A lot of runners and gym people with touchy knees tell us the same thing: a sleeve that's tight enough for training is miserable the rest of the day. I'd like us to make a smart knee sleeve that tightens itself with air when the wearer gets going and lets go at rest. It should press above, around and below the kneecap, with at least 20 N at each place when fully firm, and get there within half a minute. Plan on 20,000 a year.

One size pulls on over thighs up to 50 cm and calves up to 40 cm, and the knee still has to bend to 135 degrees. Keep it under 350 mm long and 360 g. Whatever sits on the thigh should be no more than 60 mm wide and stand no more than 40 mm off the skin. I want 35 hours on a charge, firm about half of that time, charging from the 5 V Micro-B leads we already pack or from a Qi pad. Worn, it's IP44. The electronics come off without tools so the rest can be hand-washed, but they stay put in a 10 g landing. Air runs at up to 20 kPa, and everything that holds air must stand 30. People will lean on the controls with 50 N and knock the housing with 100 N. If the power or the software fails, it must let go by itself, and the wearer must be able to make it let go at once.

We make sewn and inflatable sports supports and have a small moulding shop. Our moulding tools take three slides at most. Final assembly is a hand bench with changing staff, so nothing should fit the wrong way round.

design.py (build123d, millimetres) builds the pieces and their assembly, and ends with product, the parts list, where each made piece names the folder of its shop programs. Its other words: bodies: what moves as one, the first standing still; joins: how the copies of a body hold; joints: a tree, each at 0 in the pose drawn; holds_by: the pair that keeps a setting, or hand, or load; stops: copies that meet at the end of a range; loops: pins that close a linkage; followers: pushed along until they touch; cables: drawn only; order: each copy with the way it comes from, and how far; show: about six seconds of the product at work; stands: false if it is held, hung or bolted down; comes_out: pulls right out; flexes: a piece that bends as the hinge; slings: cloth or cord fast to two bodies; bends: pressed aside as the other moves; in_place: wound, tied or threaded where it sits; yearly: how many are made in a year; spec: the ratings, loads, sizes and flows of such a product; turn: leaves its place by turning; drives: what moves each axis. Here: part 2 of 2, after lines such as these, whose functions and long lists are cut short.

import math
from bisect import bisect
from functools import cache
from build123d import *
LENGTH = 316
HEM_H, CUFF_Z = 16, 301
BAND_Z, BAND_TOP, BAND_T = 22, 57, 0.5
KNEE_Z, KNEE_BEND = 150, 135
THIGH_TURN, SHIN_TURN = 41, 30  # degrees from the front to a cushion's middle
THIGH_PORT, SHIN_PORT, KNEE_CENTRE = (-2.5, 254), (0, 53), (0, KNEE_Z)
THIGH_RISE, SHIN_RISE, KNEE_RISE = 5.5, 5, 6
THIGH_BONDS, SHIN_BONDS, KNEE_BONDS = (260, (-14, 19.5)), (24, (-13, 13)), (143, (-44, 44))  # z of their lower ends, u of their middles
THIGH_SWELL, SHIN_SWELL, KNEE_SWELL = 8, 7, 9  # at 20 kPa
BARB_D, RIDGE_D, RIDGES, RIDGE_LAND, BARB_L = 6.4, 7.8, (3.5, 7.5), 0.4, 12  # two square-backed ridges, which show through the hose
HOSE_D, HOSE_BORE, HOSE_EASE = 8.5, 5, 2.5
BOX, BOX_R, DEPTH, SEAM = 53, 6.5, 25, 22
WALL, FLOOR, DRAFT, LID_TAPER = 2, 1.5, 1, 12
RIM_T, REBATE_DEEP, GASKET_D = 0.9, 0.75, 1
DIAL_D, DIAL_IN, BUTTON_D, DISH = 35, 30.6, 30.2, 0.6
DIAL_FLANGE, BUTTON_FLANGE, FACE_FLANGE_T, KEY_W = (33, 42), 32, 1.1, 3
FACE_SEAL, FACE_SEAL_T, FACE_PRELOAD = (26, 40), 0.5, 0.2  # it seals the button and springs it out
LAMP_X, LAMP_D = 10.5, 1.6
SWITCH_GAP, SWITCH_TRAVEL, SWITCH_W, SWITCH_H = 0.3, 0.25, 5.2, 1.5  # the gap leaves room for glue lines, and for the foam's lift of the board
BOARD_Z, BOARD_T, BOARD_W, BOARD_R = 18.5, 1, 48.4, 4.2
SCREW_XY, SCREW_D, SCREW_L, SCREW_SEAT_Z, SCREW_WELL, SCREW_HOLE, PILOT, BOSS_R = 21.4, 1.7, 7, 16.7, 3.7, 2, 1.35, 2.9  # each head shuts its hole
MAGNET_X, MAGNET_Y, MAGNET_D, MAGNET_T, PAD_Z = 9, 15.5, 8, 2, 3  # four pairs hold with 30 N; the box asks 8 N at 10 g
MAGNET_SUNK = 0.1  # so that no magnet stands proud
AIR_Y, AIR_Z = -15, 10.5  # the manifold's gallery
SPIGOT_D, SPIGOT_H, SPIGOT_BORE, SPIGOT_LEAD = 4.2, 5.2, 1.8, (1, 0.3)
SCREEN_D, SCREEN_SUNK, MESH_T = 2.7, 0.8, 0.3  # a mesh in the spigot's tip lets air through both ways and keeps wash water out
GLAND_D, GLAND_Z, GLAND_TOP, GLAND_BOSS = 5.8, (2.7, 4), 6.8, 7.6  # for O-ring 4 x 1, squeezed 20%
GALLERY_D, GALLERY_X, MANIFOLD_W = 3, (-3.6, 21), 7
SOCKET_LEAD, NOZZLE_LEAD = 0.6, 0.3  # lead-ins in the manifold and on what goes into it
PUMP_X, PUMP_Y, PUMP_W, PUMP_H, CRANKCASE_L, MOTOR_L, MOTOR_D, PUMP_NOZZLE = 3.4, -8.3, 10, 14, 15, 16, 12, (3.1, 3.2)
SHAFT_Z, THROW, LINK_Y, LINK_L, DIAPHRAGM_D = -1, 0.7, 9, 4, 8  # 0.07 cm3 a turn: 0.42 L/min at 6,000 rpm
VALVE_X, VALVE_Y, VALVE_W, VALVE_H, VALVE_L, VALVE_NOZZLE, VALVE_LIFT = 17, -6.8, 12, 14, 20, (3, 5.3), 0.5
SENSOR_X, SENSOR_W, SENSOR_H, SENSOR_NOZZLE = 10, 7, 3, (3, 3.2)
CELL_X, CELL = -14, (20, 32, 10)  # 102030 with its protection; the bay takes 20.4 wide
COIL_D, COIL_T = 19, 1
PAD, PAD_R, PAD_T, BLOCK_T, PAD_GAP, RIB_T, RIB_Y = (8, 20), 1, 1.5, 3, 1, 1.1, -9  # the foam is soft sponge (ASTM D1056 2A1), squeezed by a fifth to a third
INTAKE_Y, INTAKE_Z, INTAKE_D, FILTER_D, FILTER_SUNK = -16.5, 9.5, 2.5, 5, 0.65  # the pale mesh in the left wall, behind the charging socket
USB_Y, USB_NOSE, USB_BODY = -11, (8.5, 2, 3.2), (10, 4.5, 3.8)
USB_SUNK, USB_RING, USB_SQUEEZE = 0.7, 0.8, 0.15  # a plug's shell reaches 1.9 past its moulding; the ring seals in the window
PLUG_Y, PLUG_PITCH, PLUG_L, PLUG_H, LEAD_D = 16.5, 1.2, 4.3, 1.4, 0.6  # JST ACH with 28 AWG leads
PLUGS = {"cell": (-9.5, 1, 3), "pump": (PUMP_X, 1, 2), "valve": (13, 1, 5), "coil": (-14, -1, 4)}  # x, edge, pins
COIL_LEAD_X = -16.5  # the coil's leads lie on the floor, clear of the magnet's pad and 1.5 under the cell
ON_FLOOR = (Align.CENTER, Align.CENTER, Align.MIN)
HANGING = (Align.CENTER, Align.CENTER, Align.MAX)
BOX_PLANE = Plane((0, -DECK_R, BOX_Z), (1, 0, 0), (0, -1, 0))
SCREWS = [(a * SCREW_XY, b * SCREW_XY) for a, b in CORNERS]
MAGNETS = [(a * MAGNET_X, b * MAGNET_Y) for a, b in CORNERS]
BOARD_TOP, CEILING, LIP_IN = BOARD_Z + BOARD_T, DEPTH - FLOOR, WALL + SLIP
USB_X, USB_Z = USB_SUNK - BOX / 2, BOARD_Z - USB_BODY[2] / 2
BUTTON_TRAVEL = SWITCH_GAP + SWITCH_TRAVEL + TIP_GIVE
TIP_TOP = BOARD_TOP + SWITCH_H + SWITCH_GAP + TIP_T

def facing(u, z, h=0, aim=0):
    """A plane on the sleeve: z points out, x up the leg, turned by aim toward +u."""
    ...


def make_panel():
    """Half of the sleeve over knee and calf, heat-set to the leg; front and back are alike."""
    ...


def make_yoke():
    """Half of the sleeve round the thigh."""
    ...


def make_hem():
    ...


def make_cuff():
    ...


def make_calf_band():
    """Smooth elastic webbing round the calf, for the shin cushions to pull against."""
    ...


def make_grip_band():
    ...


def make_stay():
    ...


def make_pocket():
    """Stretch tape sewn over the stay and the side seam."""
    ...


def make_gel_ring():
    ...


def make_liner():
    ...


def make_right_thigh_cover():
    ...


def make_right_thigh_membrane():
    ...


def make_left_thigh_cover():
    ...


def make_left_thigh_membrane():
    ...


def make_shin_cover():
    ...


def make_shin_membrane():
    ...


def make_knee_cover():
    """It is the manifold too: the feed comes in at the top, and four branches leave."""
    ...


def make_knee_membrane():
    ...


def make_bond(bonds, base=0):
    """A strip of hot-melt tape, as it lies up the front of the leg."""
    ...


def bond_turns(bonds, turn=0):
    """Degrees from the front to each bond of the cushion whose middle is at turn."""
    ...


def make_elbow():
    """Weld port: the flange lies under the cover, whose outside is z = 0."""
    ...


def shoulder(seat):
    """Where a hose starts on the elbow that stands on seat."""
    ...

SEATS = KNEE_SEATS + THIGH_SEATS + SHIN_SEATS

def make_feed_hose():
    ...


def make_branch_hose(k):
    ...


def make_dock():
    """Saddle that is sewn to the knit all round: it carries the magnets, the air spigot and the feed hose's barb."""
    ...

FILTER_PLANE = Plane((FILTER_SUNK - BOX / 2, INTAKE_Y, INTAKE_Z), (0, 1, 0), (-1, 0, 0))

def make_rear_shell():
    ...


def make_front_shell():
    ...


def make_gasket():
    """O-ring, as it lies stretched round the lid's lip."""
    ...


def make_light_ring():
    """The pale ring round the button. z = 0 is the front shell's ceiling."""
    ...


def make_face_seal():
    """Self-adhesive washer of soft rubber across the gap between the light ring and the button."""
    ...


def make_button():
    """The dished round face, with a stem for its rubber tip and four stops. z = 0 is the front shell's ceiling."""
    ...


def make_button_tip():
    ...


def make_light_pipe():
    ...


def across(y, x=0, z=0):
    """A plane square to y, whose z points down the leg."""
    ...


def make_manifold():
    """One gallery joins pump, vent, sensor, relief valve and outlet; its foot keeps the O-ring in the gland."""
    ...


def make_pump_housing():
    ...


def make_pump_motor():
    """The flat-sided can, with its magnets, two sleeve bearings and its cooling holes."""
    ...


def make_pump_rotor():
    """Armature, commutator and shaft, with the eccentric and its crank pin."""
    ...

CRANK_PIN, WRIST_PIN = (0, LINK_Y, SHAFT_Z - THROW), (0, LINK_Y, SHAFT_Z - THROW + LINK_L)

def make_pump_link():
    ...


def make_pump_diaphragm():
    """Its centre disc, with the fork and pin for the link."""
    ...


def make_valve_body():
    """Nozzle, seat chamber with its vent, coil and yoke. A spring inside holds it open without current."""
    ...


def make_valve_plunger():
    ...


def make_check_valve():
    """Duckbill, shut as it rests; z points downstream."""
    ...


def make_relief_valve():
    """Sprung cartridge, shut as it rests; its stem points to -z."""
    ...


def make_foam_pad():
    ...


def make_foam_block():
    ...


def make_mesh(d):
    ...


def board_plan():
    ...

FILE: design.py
def make_board():
    face = board_plan()
    with BuildPart() as board:
        extrude(face, BOARD_T)
        with Locations(*SCREWS):
            Hole(SCREW_HOLE / 2)
    return board.part


def make_cell():
    with BuildPart() as cell:
        Box(*CELL, align=ON_FLOOR)
        fillet(cell.edges().filter_by(Axis.Y), 2)
    return cell.part


def make_coil():
    """A flat winding on its ferrite sheet."""
    with BuildPart() as coil:
        Cylinder(COIL_D / 2, COIL_T, align=ON_FLOOR)
        Cylinder(COIL_D / 4, COIL_T / 2, align=ON_FLOOR, mode=Mode.SUBTRACT)
    return coil.part


def make_sensor():
    nozzle_d, nozzle_l = SENSOR_NOZZLE
    with BuildPart() as sensor:
        Box(SENSOR_W, SENSOR_W, SENSOR_H, align=HANGING)
        Cylinder(nozzle_d / 2, SENSOR_H + nozzle_l, align=HANGING)
        chamfer(sensor.edges().sort_by(Axis.Z)[0], NOZZLE_LEAD)
        with Locations((0, 0, -1.5)):
            Cylinder(0.6, SENSOR_H + nozzle_l, align=HANGING, mode=Mode.SUBTRACT)
    return sensor.part


def make_switch():
    with BuildPart() as switch:
        Box(SWITCH_W, SWITCH_W, 1.1, align=ON_FLOOR)
        with Locations((0, 0, 0.3)):
            Cylinder(1.04, 1, align=ON_FLOOR, mode=Mode.SUBTRACT)
    return switch.part


def make_switch_plunger():
    with BuildPart() as plunger:
        with Locations((0, 0, SWITCH_H)):
            Cylinder(1, SWITCH_H - 0.3 - SWITCH_TRAVEL, align=HANGING)
    return plunger.part


def make_usb_socket():
    """Its mouth is at x = 0, and it hangs under the board."""
    with BuildPart() as socket:
        with BuildSketch(Plane.YZ):
            RectangleRounded(USB_NOSE[0], USB_NOSE[2], 1)
        extrude(amount=USB_NOSE[1])
        with Locations((USB_NOSE[1], 0)):
            Box(USB_BODY[1], USB_BODY[0], USB_BODY[2], align=(Align.MIN, Align.CENTER, Align.CENTER))
        with BuildSketch(Plane.YZ):
            RectangleRounded(6.9, 1.85, 0.4)
            with Locations((0, 0.3)):
                Rectangle(5, 0.6, mode=Mode.SUBTRACT)
        extrude(amount=3.6, mode=Mode.SUBTRACT)
    return socket.part


def make_usb_ring():
    """The receptacle's own sealing ring, round its mouth."""
    with BuildPart() as ring:
        with BuildSketch(Plane.YZ):
            RectangleRounded(USB_NOSE[0] + 2 * USB_RING, USB_NOSE[2] + 2 * USB_RING, 1 + USB_RING)
            RectangleRounded(USB_NOSE[0], USB_NOSE[2], 1, mode=Mode.SUBTRACT)
        extrude(amount=1)
    return ring.part


def make_socket(pins):
    """The plug goes in from above, keyed by its rib; the leads leave toward +y."""
    plug = make_plug(pins, 0)
    with BuildPart() as socket:
        Box(PLUG_PITCH * pins + 1.8, PLUG_L, PLUG_H, align=ON_FLOOR)
        add(plug, mode=Mode.SUBTRACT)
        with Locations((0, PLUG_L / 2, PLUG_H)):
            Box(PLUG_PITCH * pins, 1, LEAD_D + 0.1, align=HANGING, mode=Mode.SUBTRACT)
    return socket.part


def make_plug(pins, grip=0.04):
    with BuildPart() as plug:
        with Locations((0, 0.2, 0.2)):
            Box(PLUG_PITCH * pins + 0.4 + grip, PLUG_L - 1.1, PLUG_H - 0.2, align=ON_FLOOR)
        with Locations((0, -1.4, 0.2)):
            Box(0.8, 0.8, PLUG_H - 0.2, align=ON_FLOOR)
    return plug.part


# ================================================================ standard parts
def make_screw():
    with BuildPart() as screw:
        with BuildSketch(Plane.XZ):
            r = SCREW_D / 2
            Polygon((0, -SCREW_L), (0.15, -SCREW_L), (r, 1.35 - SCREW_L), (r, 0), (1.6, 0), (1.6, 0.8), (1.1, 1.4), (0, 1.4), align=None)
        revolve(axis=Axis.Z)
        with Locations((0, 0, 0.7)), PolarLocations(0, 2, angular_range=180):
            Box(1.7, 0.4, 1, align=ON_FLOOR, mode=Mode.SUBTRACT)
    return screw.part


def make_magnet():
    with BuildPart() as magnet:
        Cylinder(MAGNET_D / 2, MAGNET_T, align=ON_FLOOR)
        chamfer(magnet.edges().filter_by(GeomType.CIRCLE), 0.15)
    return magnet.part


def make_o_ring():
    with BuildPart() as ring:
        Torus(2.5, 0.5)
    return ring.part


# ================================================================ assembly
IN_BOX = BOX_PLANE.location
PUMP, VALVE = IN_BOX * Pos(PUMP_X, PUMP_Y, AIR_Z), IN_BOX * Pos(VALVE_X, VALVE_Y, AIR_Z)
CELL_Z = FLOOR + COIL_T + PAD_GAP + 0.1
PUMP_PAD_Y = PUMP_Y + (CRANKCASE_L + MOTOR_L) / 2 - 2
# Thin foam: under the cell, over the pump and the valve, on each side of the pump, and between the cell and the charging socket.
PADS = [Pos(CELL_X, 0, FLOOR + COIL_T), Pos(PUMP_X, PUMP_PAD_Y - 2, AIR_Z + PUMP_H / 2), Pos(VALVE_X, VALVE_Y + 14, AIR_Z + VALVE_H / 2),
        *(Pos(PUMP_X + s * PUMP_W / 2, PUMP_PAD_Y, AIR_Z - 1) * Rot(0, s * 90, 0) for s in (1, -1)), Pos(CELL_X + (PAD[0] - CELL[0]) / 2, USB_Y + 4, CELL_Z + CELL[2])]
# Thick foam: under the pump and the valve, and two deep between the cell and the board.
BLOCKS = [Pos(PUMP_X, 0, FLOOR), Pos(VALVE_X, 0, FLOOR), *(Pos(CELL_X + PAD[0] / 2, 2, (CELL_Z + CELL[2] + BOARD_Z) / 2 + k * BLOCK_T) for k in (-1, 0))]
SOCKETS = {name: IN_BOX * Pos(x, edge * PLUG_Y, BOARD_TOP) * Rot(0, 0, 90 - 90 * edge) for name, (x, edge, _) in PLUGS.items()}

if __name__ == "__main__":
    panel, yoke, stay, pocket, shin_cover, shin_membrane = make_panel(), make_yoke(), make_stay(), make_pocket(), make_shin_cover(), make_shin_membrane()
    elbow, magnet, pad, screw, pipe = make_elbow(), make_magnet(), make_foam_pad(), make_screw(), make_light_pipe()
    block = make_foam_block()
    knee_bond, thigh_bond, shin_bond = make_bond(KNEE_BONDS), make_bond(THIGH_BONDS), make_bond(SHIN_BONDS, BAND_T)
    assembly = Compound(children=[
        *[Rot(0, 0, a) * panel for a in (0, 180)],  # Panel
        *[Rot(0, 0, a) * yoke for a in (0, 180)],  # Yoke
        Location() * make_hem(),  # Hem-1
        Pos(0, 0, LENGTH) * Rot(180, 0, 0) * make_cuff(),  # Cuff-1
        Pos(0, 0, CUFF_Z + 1) * make_grip_band(),  # Grip band-1
        Pos(0, 0, BAND_Z) * make_calf_band(),  # Calf band-1
        *[Rot(0, 0, a) * stay for a in (0, 180)],  # Stay
        *[Rot(0, 0, a) * pocket for a in (0, 180)],  # Pocket
        Location() * make_gel_ring(),  # Gel ring-1
        Location() * make_liner(),  # Liner-1
        Location() * make_knee_cover(),  # Knee cover-1
        Location() * make_knee_membrane(),  # Knee membrane-1
        Rot(0, 0, THIGH_TURN) * make_right_thigh_cover(),  # Right thigh cover-1
        Rot(0, 0, THIGH_TURN) * make_right_thigh_membrane(),  # Right thigh membrane-1
        Rot(0, 0, -THIGH_TURN) * make_left_thigh_cover(),  # Left thigh cover-1
        Rot(0, 0, -THIGH_TURN) * make_left_thigh_membrane(),  # Left thigh membrane-1
        *[Rot(0, 0, s * SHIN_TURN) * shin_cover for s in (1, -1)],  # Shin cover
        *[Rot(0, 0, s * SHIN_TURN) * shin_membrane for s in (1, -1)],  # Shin membrane
        *[Rot(0, 0, a) * knee_bond for a in bond_turns(KNEE_BONDS)],  # Knee bond
        *[Rot(0, 0, s * a) * thigh_bond for s in (1, -1) for a in bond_turns(THIGH_BONDS, THIGH_TURN)],  # Thigh bond
        *[Rot(0, 0, s * a) * shin_bond for s in (1, -1) for a in bond_turns(SHIN_BONDS, SHIN_TURN)],  # Shin bond
        *[seat.location * elbow for seat in SEATS],  # Elbow
        Location() * make_feed_hose(),  # Feed hose-1
        Location() * make_branch_hose(1),  # Right thigh hose-1
        Location() * make_branch_hose(2),  # Left thigh hose-1
        Location() * make_branch_hose(3),  # Right shin hose-1
        Location() * make_branch_hose(4),  # Left shin hose-1
        IN_BOX * make_dock(),  # Dock-1
        IN_BOX * Pos(0, AIR_Y, SPIGOT_H - SCREEN_SUNK) * make_mesh(SCREEN_D),  # Port screen-1
        *[IN_BOX * Pos(x, y, z) * magnet for z in (-MAGNET_T - MAGNET_SUNK, MAGNET_SUNK) for x, y in MAGNETS],  # Magnet
        IN_BOX * make_rear_shell(),  # Rear shell-1
        IN_BOX * make_front_shell(),  # Front shell-1
        IN_BOX * Pos(0, 0, SEAM - REBATE_DEEP / 2) * make_gasket(),  # Gasket-1
        IN_BOX * Pos(0, 0, CEILING) * make_light_ring(),  # Light ring-1
        IN_BOX * Pos(0, 0, CEILING) * make_button(),  # Button-1
        IN_BOX * Pos(0, 0, TIP_TOP) * make_button_tip(),  # Button tip-1
        IN_BOX * Pos(0, 0, CEILING - FACE_FLANGE_T - FACE_SEAL_T) * make_face_seal(),  # Face seal-1
        *[IN_BOX * Pos(s * LAMP_X, 0, DEPTH - 0.1) * pipe for s in (1, -1)],  # Light pipe
        *[IN_BOX * Pos(x, y, SCREW_SEAT_Z) * Rot(180, 0, 0) * screw for x, y in SCREWS],  # Screw
        IN_BOX * Pos(0, AIR_Y, GLAND_Z[0] + 0.5) * make_o_ring(),  # O-ring-1
        IN_BOX * FILTER_PLANE.location * make_mesh(FILTER_D),  # Intake filter-1
        IN_BOX * make_manifold(),  # Manifold-1
        IN_BOX * across(PUMP_Y - PUMP_NOZZLE[1], PUMP_X, AIR_Z).location * make_check_valve(),  # Check valve-1
        IN_BOX * Pos(GALLERY_X[1], AIR_Y, AIR_Z) * Rot(0, 90, 0) * make_relief_valve(),  # Relief valve-1
        PUMP * make_pump_housing(),  # Pump housing-1
        PUMP * make_pump_motor(),  # Pump motor-1
        PUMP * make_pump_rotor(),  # Pump rotor-1
        PUMP * make_pump_link(),  # Pump link-1
        PUMP * make_pump_diaphragm(),  # Pump diaphragm-1
        VALVE * make_valve_body(),  # Vent valve-1
        VALVE * make_valve_plunger(),  # Vent plunger-1
        *[IN_BOX * place * pad for place in PADS],  # Foam pad
        *[IN_BOX * place * block for place in BLOCKS],  # Foam block
        IN_BOX * Pos(CELL_X, 0, FLOOR) * make_coil(),  # Charging coil-1
        IN_BOX * Pos(CELL_X, 0, CELL_Z) * make_cell(),  # Cell-1
        IN_BOX * Pos(0, 0, BOARD_Z) * make_board(),  # Board-1
        IN_BOX * Pos(SENSOR_X, AIR_Y, BOARD_Z) * make_sensor(),  # Pressure sensor-1
        IN_BOX * Pos(0, 0, BOARD_TOP) * make_switch(),  # Switch-1
        IN_BOX * Pos(0, 0, BOARD_TOP) * make_switch_plunger(),  # Switch plunger-1
        IN_BOX * Pos(USB_X, USB_Y, USB_Z) * make_usb_socket(),  # USB socket-1
        IN_BOX * Pos(USB_X, USB_Y, USB_Z) * make_usb_ring(),  # USB ring-1
        SOCKETS["cell"] * make_socket(3),  # Cell socket-1
        SOCKETS["cell"] * make_plug(3),  # Cell plug-1
        SOCKETS["coil"] * make_socket(4),  # Coil socket-1
        SOCKETS["coil"] * make_plug(4),  # Coil plug-1
        SOCKETS["pump"] * make_socket(2),  # Pump socket-1
        SOCKETS["pump"] * make_plug(2),  # Pump plug-1
        SOCKETS["valve"] * make_socket(5),  # Valve socket-1
        SOCKETS["valve"] * make_plug(5),  # Valve plug-1
    ])

# ================================================================ product
OUT, IN = [0, -1, 0], [0, 1, 0]
BLACK_KNIT, GREY_TPU, RED, DARK = "#17181a fabric", "#404b4e plastic", "#ea3420 rubber", "#39474b plastic"
PUMP_NAME = "micro diaphragm air pump with brushed motor 3 V 400 mA 0.4 L/min 50 kPa"
VALVE_NAME = "solenoid air valve normally open 3.7 V 105 mA 40 kPa"
SWITCH_NAME = "tactile switch TL3342 12 V 50 mA 1.6 N"
USB_NAME = "sealed USB Micro-B receptacle TWP-4002D-H3 with silicone ring 5 V 1.8 A"
# Each cushion: cover, membrane, the body that carries it, its elbows, its axis, its swell, its bonds and the cloth under them.
# A filled cushion lifts the knit off the leg by its two bonds, so the knit's hoop tension of 0.2 to 0.35 N/mm sets its push, and not the air's 20 kPa:
# about 40 N at the kneecap, 30 N at each thigh and 25 N at each shin. The pump fills them in about 17 s.
CUSHIONS = {
    "kneecap": ("Knee cover-1", "Knee membrane-1", "kneecap", [1, 2, 3, 4, 5], facing(*KNEE_CENTRE, KNEE_RISE), KNEE_SWELL, ["Knee bond-1", "Knee bond-2"], "Panel-1"),
    "right thigh": ("Right thigh cover-1", "Right thigh membrane-1", "thigh", [6], SEATS[5], THIGH_SWELL, ["Thigh bond-1", "Thigh bond-2"], "Yoke-1"),
    "left thigh": ("Left thigh cover-1", "Left thigh membrane-1", "thigh", [7], SEATS[6], THIGH_SWELL, ["Thigh bond-3", "Thigh bond-4"], "Yoke-1"),
    "right shin": ("Shin cover-1", "Shin membrane-1", "shin", [8], SEATS[7], SHIN_SWELL, ["Shin bond-1", "Shin bond-2"], "Calf band-1"),
    "left shin": ("Shin cover-2", "Shin membrane-2", "shin", [9], SEATS[8], SHIN_SWELL, ["Shin bond-3", "Shin bond-4"], "Calf band-1")}
BRANCHES = ["right thigh", "left thigh", "right shin", "left shin"]
PUMP_PARTS = ["Pump housing-1", "Pump motor-1", "Pump rotor-1", "Pump link-1", "Pump diaphragm-1"]
ON_BOARD = ["Pressure sensor-1", "USB socket-1", "Switch-1", "Cell socket-1", "Coil socket-1", "Pump socket-1", "Valve socket-1"]
LEAD_PLUGS = ["Cell plug-1", "Coil plug-1", "Pump plug-1", "Valve plug-1"]


def copies(name, first, last):
    return [f"{name}-{k}" for k in range(first, last + 1)]


def made(name, material, finish, **more):
    return {name: {"folder": name.lower().replace(" ", "_"), "material": material, "finish": finish, **more}}


def bought(name, what, material, finish, grams=None, **more):
    return {name: {"bought": what, "material": material, "finish": finish, **({"grams": grams} if grams else {}), **more}}


def in_box(x, y, z):
    return list(BOX_PLANE.from_local_coords((x, y, z)))


def in_pump(x, y, z):
    return in_box(PUMP_X + x, PUMP_Y + y, AIR_Z + z)


def put(names, way, travel=40):
    return {"put": [names] if isinstance(names, str) else names, "from": list(way), "travel": travel}


def leads(name, colours, route):
    """The wires from a unit, side by side, which spread to its plug's outer ways; route is (x, y, z, heading y, heading z), with x from the plug."""
    x, edge, pins = PLUGS[name]
    gaps = len(colours) - 1
    route = [*((*point, PLUG_PITCH) for point in route), (0, edge * (PLUG_Y + 1.8), BOARD_TOP + PLUG_H - LEAD_D / 2, -edge, 0, PLUG_PITCH * (pins - 1) / gaps)]
    return [{"d": LEAD_D, "finish": f"{colour} plastic",
             "through": [["box", in_box(x + dx - edge * (k - gaps / 2) * apart, y, z), [0, -wz, wy]] for dx, y, z, wy, wz, apart in route]} for k, colour in enumerate(colours)]


def swollen(share):
    return {f"{name} cushion": round(share * cushion[5], 1) for name, cushion in CUSHIONS.items()}


def bent(angle):
    return {"knee": angle, "kneecap": angle / 2}


def pumped(turns):
    return {"pump": 360 * turns}


product = {
    "name": "Pneumatic smart knee sleeve",
    "yearly": 20000,
    "pieces": {
        **made("Panel", "fabric", BLACK_KNIT), **made("Yoke", "fabric", BLACK_KNIT), **made("Calf band", "fabric", "#24282b fabric"), **made("Pocket", "fabric", BLACK_KNIT), **made("Liner", "fabric", BLACK_KNIT),
        **made("Grip band", "silicone", "grey rubber"), **made("Gel ring", "silicone", "#9fb4bd rubber"),
        **{k: v for name in ("Knee", "Right thigh", "Left thigh", "Shin") for face in ("cover", "membrane") for k, v in made(f"{name} {face}", "fabric", GREY_TPU).items()},
        **made("Elbow", "TPU", "#1c1e20 plastic"), **made("Dock", "TPU", "#1c1e20 plastic"),
        **made("Rear shell", "PC-ABS V0", "#22282b plastic"), **made("Front shell", "PC-ABS V0", DARK), **made("Light ring", "PC", "#9cc0c6 plastic"), **made("Button", "PC", "#3f5559 plastic"),
        **made("Manifold", "silicone", "#d8dcd8 rubber"), **made("Face seal", "rubber EPDM", "black rubber"),
        **made("Foam pad", "foam", "#55585a foam"), **made("Foam block", "foam", "#55585a foam"), **made("Board", "FR4", "green plastic"),
        **bought("Hem", "padded fold-over elastic binding 36 mm", "fabric", BLACK_KNIT), **bought("Cuff", "padded fold-over elastic binding 36 mm", "fabric", BLACK_KNIT),
        **{k: v for name in ["feed", *BRANCHES] for k, v in bought(f"{name.capitalize()} hose", "soft silicone hose 8.5 x 5, 35 Shore A", "silicone", RED, tube=HOSE_D).items()},
        **{k: v for name in ("Knee", "Thigh", "Shin") for k, v in bought(f"{name} bond", "hot-melt bonding tape 8 x 0.2", "TPU", "black plastic").items()},
        **bought("Stay", "spiral steel boning with end caps, in a woven casing 10 x 2, 285 long", "fabric", "#c9c9c4 fabric", 16),
        **bought("Gasket", "silicone O-ring 58 x 1", "silicone", "black rubber"), "Button tip": {"bought": "FOOT 3x1"},
        "Magnet": {"bought": "MAGNET 8x2"}, "Screw": {"bought": "TAPPING 1.7x7"}, "O-ring": {"bought": "ORING 4x1", "material": "silicone"},
        **bought("Light pipe", "clear light pipe 1.6 x 3", "PC", "white plastic"),
        **bought("Intake filter", "adhesive water-repellent vent mesh 5 mm", "fabric", "white fabric"),
        **bought("Port screen", "adhesive water-repellent vent mesh 2.7 mm", "fabric", "white fabric"),
        **bought("Check valve", "duckbill check valve 2.7 mm", "silicone", "#d9702a rubber"),
        **bought("Relief valve", "air relief valve cartridge 30 kPa", "acetal (POM)", "white plastic", 0.2),
        **bought("Pump housing", PUMP_NAME, "ABS", "#d5d8d2 plastic", 2), **bought("Pump motor", PUMP_NAME, "steel DC01", "zinc steel", 7.5),
        **bought("Pump rotor", PUMP_NAME, "steel C45", "copper", 3.5), **bought("Pump link", PUMP_NAME, "acetal (POM)", "black plastic", 0.05),
        **bought("Pump diaphragm", PUMP_NAME, "acetal (POM)", "black plastic", 0.1),
        **bought("Vent valve", VALVE_NAME, "steel DC01", "zinc steel", 13.8), **bought("Vent plunger", VALVE_NAME, "stainless steel 430", "steel", 1.2),
        **bought("Cell", "lithium polymer cell 102030 3.7 V 600 mAh with protection and thermistor", "aluminium 1050-H14", "aluminium", 12),
        **bought("Charging coil", "wireless charging receiver coil 19 mm 12 uH on ferrite 5 V 0.3 A", "copper", "copper", 1.5),
        **bought("Pressure sensor", "gauge pressure sensor XGZP6859D 40 kPa 3 V", "PPS-GF40", "black plastic", 0.3),
        **bought("Switch", SWITCH_NAME, "stainless steel 304", "steel", 0.1), **bought("Switch plunger", SWITCH_NAME, "brass C260", "brass", 0.02),
        **bought("USB socket", USB_NAME, "stainless steel 304", "steel", 0.3), **bought("USB ring", USB_NAME, "silicone", "black rubber"),
        **bought("Cell socket", "JST ACH header BM03B 2 A", "PA6", "white plastic"), **bought("Cell plug", "JST ACH plug ACHR-03V 2 A", "PA6", "white plastic"),
        **bought("Coil socket", "JST ACH header BM04B 2 A", "PA6", "white plastic"), **bought("Coil plug", "JST ACH plug ACHR-04V 2 A", "PA6", "white plastic"),
        **bought("Pump socket", "JST ACH header BM02B 2 A", "PA6", "white plastic"), **bought("Pump plug", "JST ACH plug ACHR-02V 2 A", "PA6", "white plastic"),
        **bought("Valve socket", "JST ACH header BM05B 2 A", "PA6", "white plastic"), **bought("Valve plug", "JST ACH plug ACHR-05V 2 A", "PA6", "white plastic")},
    "bodies": {
        "thigh": ["Yoke-1", "Yoke-2", "Cuff-1", "Grip band-1", "Dock-1", "Port screen-1", *copies("Magnet", 1, 4), "Right thigh cover-1", "Right thigh membrane-1", "Left thigh cover-1", "Left thigh membrane-1", *copies("Thigh bond", 1, 4)],
        "kneecap": ["Panel-1", "Panel-2", "Stay-1", "Stay-2", "Pocket-1", "Pocket-2", "Gel ring-1", "Liner-1", "Knee cover-1", "Knee membrane-1", *copies("Knee bond", 1, 2)],
        "shin": ["Hem-1", "Calf band-1", "Shin cover-1", "Shin cover-2", "Shin membrane-1", "Shin membrane-2", *copies("Shin bond", 1, 4)],
        **{f"{name} port": [f"Elbow-{k}" for k in cushion[3]] for name, cushion in CUSHIONS.items()},
        "box": ["Rear shell-1", "Front shell-1", "Gasket-1", "Light ring-1", "Face seal-1", *copies("Screw", 1, 4), *copies("Magnet", 5, 8), "O-ring-1", "Intake filter-1", "Manifold-1", "Check valve-1",
                "Relief valve-1", "Pump housing-1", "Pump motor-1", "Vent valve-1", *copies("Foam pad", 1, len(PADS)), *copies("Foam block", 1, len(BLOCKS)),
                "Charging coil-1", "Cell-1", "Board-1", *ON_BOARD, "USB ring-1", *LEAD_PLUGS],
        "button": ["Button-1", "Button tip-1", "Light pipe-1", "Light pipe-2"], "switch plunger": ["Switch plunger-1"],
        "pump rotor": ["Pump rotor-1"], "pump link": ["Pump link-1"], "pump diaphragm": ["Pump diaphragm-1"], "vent plunger": ["Vent plunger-1"]},
    "joins": [
        ["Panel-1", "Panel-2", "sew"], ["Yoke-1", "Yoke-2", "sew"],
        *[[f"{knit}-{k}", other, "sew"] for k in (1, 2) for knit, other in (("Panel", f"Yoke-{k}"), ("Panel", "Hem-1"), ("Yoke", "Cuff-1"), ("Yoke", "Pocket-1"), ("Yoke", "Pocket-2"))],
        *[[edge, f"Pocket-{k}", "sew"] for edge in ("Hem-1", "Cuff-1") for k in (1, 2)],
        *[[edge, f"Stay-{k}", "sew"] for edge in ("Hem-1", "Cuff-1") for k in (1, 2)],  # by the ends of its casing
        *[[over, panel_, "sew"] for over in ("Pocket-1", "Pocket-2", "Calf band-1") for panel_ in ("Panel-1", "Panel-2")],
        ["Grip band-1", "Cuff-1", "sew"], ["Liner-1", "Panel-1", "sew"], ["Dock-1", "Yoke-1", "sew"],
        *[[bond, on, "glue"] for c in CUSHIONS.values() for bond in c[6] for on in (c[1], c[7])],  # a cushion's border is all weld, and takes no needle
        # Borders and flanges are welded by high frequency; the die holds each elbow by its feet, aimed along its hose.
        *[[c[0], c[1], "weld"] for c in CUSHIONS.values()], *[[f"Elbow-{k}", c[0], "weld"] for c in CUSHIONS.values() for k in c[3]],
        ["Feed hose-1", "Dock-1", "press"], ["Feed hose-1", "Elbow-1", "press"],
        *[[f"{name.capitalize()} hose-1", f"Elbow-{k + end}", "press"] for k, name in enumerate(BRANCHES) for end in (2, 6)],
        *[[f"Magnet-{k}", "Dock-1" if k < 5 else "Rear shell-1", "glue"] for k in range(1, 9)],
        *[[name, "Rear shell-1", "glue"] for name in ("Intake filter-1", "Charging coil-1", "Foam block-1", "Foam block-2")],
        *[[f"Foam pad-{k}", on, "glue"] for k, on in ((1, "Charging coil-1"), (1, "Cell-1"), (2, "Pump housing-1"), (3, "Vent valve-1"), (4, "Pump housing-1"), (5, "Pump housing-1"), (6, "Cell-1"))],
        ["Foam block-2", "Vent valve-1", "glue"], ["Foam block-3", "Cell-1", "glue"], ["Foam block-4", "Foam block-3", "glue"], ["Port screen-1", "Dock-1", "glue"],
        *[[name, "Manifold-1", "press"] for name in ("Rear shell-1", "Pump housing-1", "Vent valve-1", "Pressure sensor-1", "Check valve-1", "Relief valve-1")],
        *[[name, "Board-1", "solder"] for name in ON_BOARD],
        ["Cell plug-1", "Cell socket-1", "press"], ["Coil plug-1", "Coil socket-1", "press"], ["Pump plug-1", "Pump socket-1", "press"], ["Valve plug-1", "Valve socket-1", "press"],
        ["Light ring-1", "Front shell-1", "glue"], ["Light pipe-1", "Button-1", "glue"], ["Light pipe-2", "Button-1", "glue"], ["Button tip-1", "Button-1", "glue"],
        ["Face seal-1", "Light ring-1", "glue"]],
    # The knee has no pin: the wearer bends both stays, and the kneecap's cushion rides round at half the angle
    # Each cushion bulges in against the leg and out, as far as its welds let it
    "joints": [
        {"name": "kneecap", "type": "hinge", "on": "thigh", "moves": "kneecap", "at": [0, 0, KNEE_Z], "axis": [1, 0, 0], "range": [0, KNEE_BEND / 2], "flexes": "Stay-1"},
        {"name": "knee", "type": "hinge", "on": "thigh", "moves": "shin", "at": [0, 0, KNEE_Z], "axis": [1, 0, 0], "range": [0, KNEE_BEND], "flexes": "Stay-1"},
        *[{"name": f"{name} cushion", "type": "slide", "on": c[2], "moves": f"{name} port", "at": list(c[4].origin), "axis": list(c[4].z_dir), "range": [0, c[5]], "holds_by": "load"} for name, c in CUSHIONS.items()],
        {"name": "box", "type": "slide", "on": "thigh", "moves": "box", "at": in_box(0, AIR_Y, 0), "axis": OUT, "range": [0, 30], "comes_out": True, "holds_by": ["Magnet-1", "Magnet-5"]},
        {"name": "button", "type": "slide", "on": "box", "moves": "button", "at": in_box(0, 0, CEILING), "axis": IN, "range": [0, BUTTON_TRAVEL], "holds_by": ["Face seal-1", "Button-1"]},
        {"name": "switch", "type": "slide", "on": "box", "moves": "switch plunger", "at": in_box(0, 0, BOARD_TOP), "axis": IN, "range": [0, SWITCH_TRAVEL]},
        {"name": "pump", "type": "hinge", "on": "box", "moves": "pump rotor", "at": in_pump(0, CRANKCASE_L, SHAFT_Z), "axis": [0, 0, 1]},
        {"name": "pump link", "type": "hinge", "on": "pump rotor", "moves": "pump link", "at": in_pump(*CRANK_PIN), "axis": [0, 0, 1]},
        {"name": "pump stroke", "type": "slide", "on": "box", "moves": "pump diaphragm", "at": in_pump(*WRIST_PIN), "axis": OUT, "range": [0, 2 * THROW]},
        {"name": "vent", "type": "slide", "on": "box", "moves": "vent plunger", "at": in_box(VALVE_X, VALVE_Y + 7, AIR_Z), "axis": [0, 0, -1], "range": [0, VALVE_LIFT]}],
    "loops": [{"between": ["pump link", "pump diaphragm"], "at": in_pump(*WRIST_PIN), "axis": [0, 0, 1]}],
    "followers": [{"joint": "switch", "between": ["Switch plunger-1", "Button tip-1"], "toward": -1}],
    "bends": [["Face seal-1", "Button-1"]],
    "stops": [{"joint": "button", "at": 0, "between": ["Button-1", "Light ring-1"]}, {"joint": "button", "at": BUTTON_TRAVEL, "between": ["Button-1", "Board-1"]},
              {"joint": "switch", "at": SWITCH_TRAVEL, "between": ["Switch plunger-1", "Switch-1"]},
              {"joint": "box", "at": 0, "between": ["Rear shell-1", "Dock-1"]}],
    "slings": [*[[name, "thigh", "shin"] for name in ("Panel-1", "Panel-2", "Stay-2", "Pocket-1", "Pocket-2")],
               *[[c[0], c[2], f"{name} port"] for name, c in CUSHIONS.items()],
               ["Feed hose-1", "thigh", "kneecap port"], *[[f"{name.capitalize()} hose-1", "kneecap port", f"{name} port"] for name in BRANCHES]],
    # The controller moves only the pump and the vent; their air moves all five cushions together.
    "drives": [{"joint": "pump", "by": ["Pump motor-1", "Pump rotor-1"], "rated": 0.0008, "peak": 0.002, "speed": 36000},
               {"joint": "vent", "by": ["Vent valve-1", "Vent plunger-1"], "rated": 0.3, "peak": 0.5, "speed": 50}],
    # Rails: 5 V 0.25 A into the charger U1, from the USB socket J1 through D1, or from the coil (leads to pins 1 and 4 of J5) and its Qi receiver U6 through D2.
    #        3.7 V 0.55 A from the cell (leads to J2, with its thermistor to U1), through the fuse F1.
    #        3.0 V 10 mA from the regulator U2 to the controller U3, the inertial sensor U4, the pressure sensor U5 and the watchdog U7.
    # Pump, 400 mA: switched by Q1 at 80% duty, leads to J3. Vent valve: shut by Q2 with 105 mA and held at 35% duty (13 mA from the cell), leads to pins 1 and 5 of J4.
    # Both return through Q3, which U7 keeps on only while the controller pulses it. The button SW1 on the board clears U7 directly, and so cuts both drives.
    # The vent is open without current: the button, hung firmware, a flat cell or a tripped fuse each let the cushions down, as does pulling the box off.
    "cables": [*leads("cell", ["red", "yellow", "black"], [(0, CELL[1] / 2, CELL_Z + 6, 1, 0), (0, 22.5, BOARD_Z - 2, 0, 1)]),
               *leads("pump", ["red", "black"], [(0, PUMP_Y + CRANKCASE_L + MOTOR_L - 0.6, AIR_Z + SHAFT_Z + MOTOR_D / 2, 0, 1)]),
               *leads("valve", ["red", "black"], [(0.5, VALVE_Y + VALVE_L, AIR_Z, 1, 0), (0, 22.5, BOARD_Z - 2, 0, 1)]),
               *leads("coil", ["orange", "orange"], [*[(COIL_LEAD_X - PLUGS["coil"][0], y, FLOOR + LEAD_D / 2, -1, 0) for y in (0.4 - COIL_D / 2, -CELL[1] / 2 - 1)],
                                                     (-1.5, -22, 7, 0, 1), (0, -22.5, BOARD_Z - 2, 0, 1)])],
    "order": [
        # The dock and the liner are sewn to the open front; the pockets go in with the sleeve inside out.
        put("Panel-1", OUT), put("Yoke-1", [0, 0, 1]), put("Dock-1", OUT), put("Gel ring-1", IN, 70), put("Liner-1", IN, 70), put("Panel-2", IN, 70), put("Yoke-2", IN, 70),
        put("Stay-1", [-1, 0, 0], 15), put("Stay-2", [1, 0, 0], 15), put("Pocket-1", [-1, 0, 0], 15), put("Pocket-2", [1, 0, 0], 15),
        {"put": ["Calf band-1"], "in_place": "wound"}, put("Hem-1", [0, 0, -1], 30), put("Cuff-1", [0, 0, 1], 30), {"put": ["Grip band-1"], "in_place": "wound"},
        # With all sewing done, the cushions are bonded on over a leg form, and the magnets go in. Each cover's holes are buttoned over its elbows.
        *[step for name, c in CUSHIONS.items() for step in (
            put(c[6], c[4].z_dir),
            {"group": f"{name} cushion", "steps": [{"put": [f"Elbow-{k}" for k in c[3]]}, {"put": [c[0]], "in_place": "threaded"}, put(c[1], -c[4].z_dir)]})],
        # The kneecap's cushion takes the feed hose first, and slides up with it onto the dock's barb.
        {"group": "fed cushion", "steps": [{"put": ["@kneecap cushion"]}, put("Feed hose-1", shoulder(SEATS[0]).z_dir, BARB_L + 1)]},
        {"put": ["@fed cushion"], "path": [[0, -0.5, -BARB_L - 1], [0, -60, 0]]},
        *[put(f"@{name} cushion", CUSHIONS[name][4].z_dir, 60) for name in BRANCHES],
        put([*copies("Magnet", 1, 4), "Port screen-1"], OUT, 10),
        *[{"put": [f"{name.capitalize()} hose-1"], "in_place": "threaded"} for name in BRANCHES],  # each is bowed and pushed onto its two barbs
        {"group": "air unit", "steps": [
            {"put": ["Manifold-1"]}, put("Check valve-1", [0, 0, 1], 10), put(PUMP_PARTS, [0, 0, 1], 10), put(["Vent valve-1", "Vent plunger-1"], [0, 0, 1], 10), put("Relief valve-1", [1, 0, 0], 10),
            put(["Foam pad-2", "Foam pad-3"], OUT, 10), put("Foam pad-4", [1, 0, 0], 2), put("Foam pad-5", [-1, 0, 0], 10)]},
        {"group": "board", "steps": [{"put": ["Board-1"]}, put("Pressure sensor-1", IN, 10), put(["USB socket-1", "USB ring-1"], IN, 10), put(ON_BOARD[3:], OUT, 10), put(["Switch-1", "Switch plunger-1"], OUT, 10)]},

        {"group": "face", "steps": [{"put": ["Front shell-1"]}, put("Light ring-1", IN, 10), put("Button-1", IN, 10), put(["Face seal-1", "Button tip-1", "Gasket-1"], IN, 10),
                                    put(["Light pipe-1", "Light pipe-2"], OUT, 10)]},
        {"group": "box", "steps": [
            {"put": ["Rear shell-1"]}, put(copies("Magnet", 5, 8), IN, 10), put("Intake filter-1", [-1, 0, 0], 10), put(["O-ring-1", "Charging coil-1", "Foam block-1", "Foam block-2"], OUT), put("Foam pad-1", OUT),
            put("Cell-1", OUT), put(["Foam pad-6", "Foam block-3"], OUT), put("Foam block-4", OUT), put("@air unit", OUT),
            # The board goes in socket first, and swings down onto its posts and the manifold.
            {"put": ["@board"], "turn": {"at": in_box(USB_X + 1, USB_Y, USB_Z), "axis": [0, 0, -1], "angle": 8}, "path": [[2, -0.3, 0], [0, -40, 0]]},
            put(LEAD_PLUGS, OUT, 10), put("@face", OUT, 20),
            put(copies("Screw", 1, 4), IN)]},
        put("@box", OUT)],
    "show": [{"move": {"box": 25}, "seconds": 0.5}, {"move": {"box": 0}, "seconds": 0.5}, {"move": {"button": BUTTON_TRAVEL}, "seconds": 0.2}, {"move": {"button": 0}, "light": True, "seconds": 0.2},
             {"move": {"vent": VALVE_LIFT}, "seconds": 0.1}, {"move": {**pumped(6), **swollen(1)}, "seconds": 1.6, "steady": True}, {"move": bent(60), "seconds": 1.2}, {"move": bent(0), "seconds": 1.1},
             {"move": {"vent": 0}, "seconds": 0.1}, {"move": swollen(0), "seconds": 0.9}],
    "stands": False,
    "spec": {"size": [None, None, LENGTH], "grams": 320, "volts": 3.7, "run_hours": 35, "ip": 44,
             # A finger on the button, a knock on the box, and the relief valve's pressure in the air circuit.
             "loads": [{"on": "Button-1", "newtons": 50, "way": IN, "at": in_box(0, 0, DEPTH - DISH)}, {"on": "Front shell-1", "newtons": 100, "way": IN, "at": in_box(0, -23, DEPTH)},
                       *[{"in": name, "bar": 0.3} for name in ("Manifold-1", "Feed hose-1", "Knee cover-1")]],
             "flows": [*[{"of": "air", "bar": 0.2, "in": in_box(SENSOR_X, AIR_Y, AIR_Z), "out": list(SEATS[c[3][0] - 1].offset(-2.8).origin), "open": {"vent": VALVE_LIFT}, "bore": 1.5} for c in CUSHIONS.values()],
                       {"of": "air", "bar": 0.2, "in": in_box(VALVE_X, AIR_Y, AIR_Z), "out": in_box(VALVE_X, VALVE_Y + 2.5, AIR_Z + 6), "open": {"vent": 0}, "shut": {"vent": VALVE_LIFT}, "bore": 0.4}]},
}
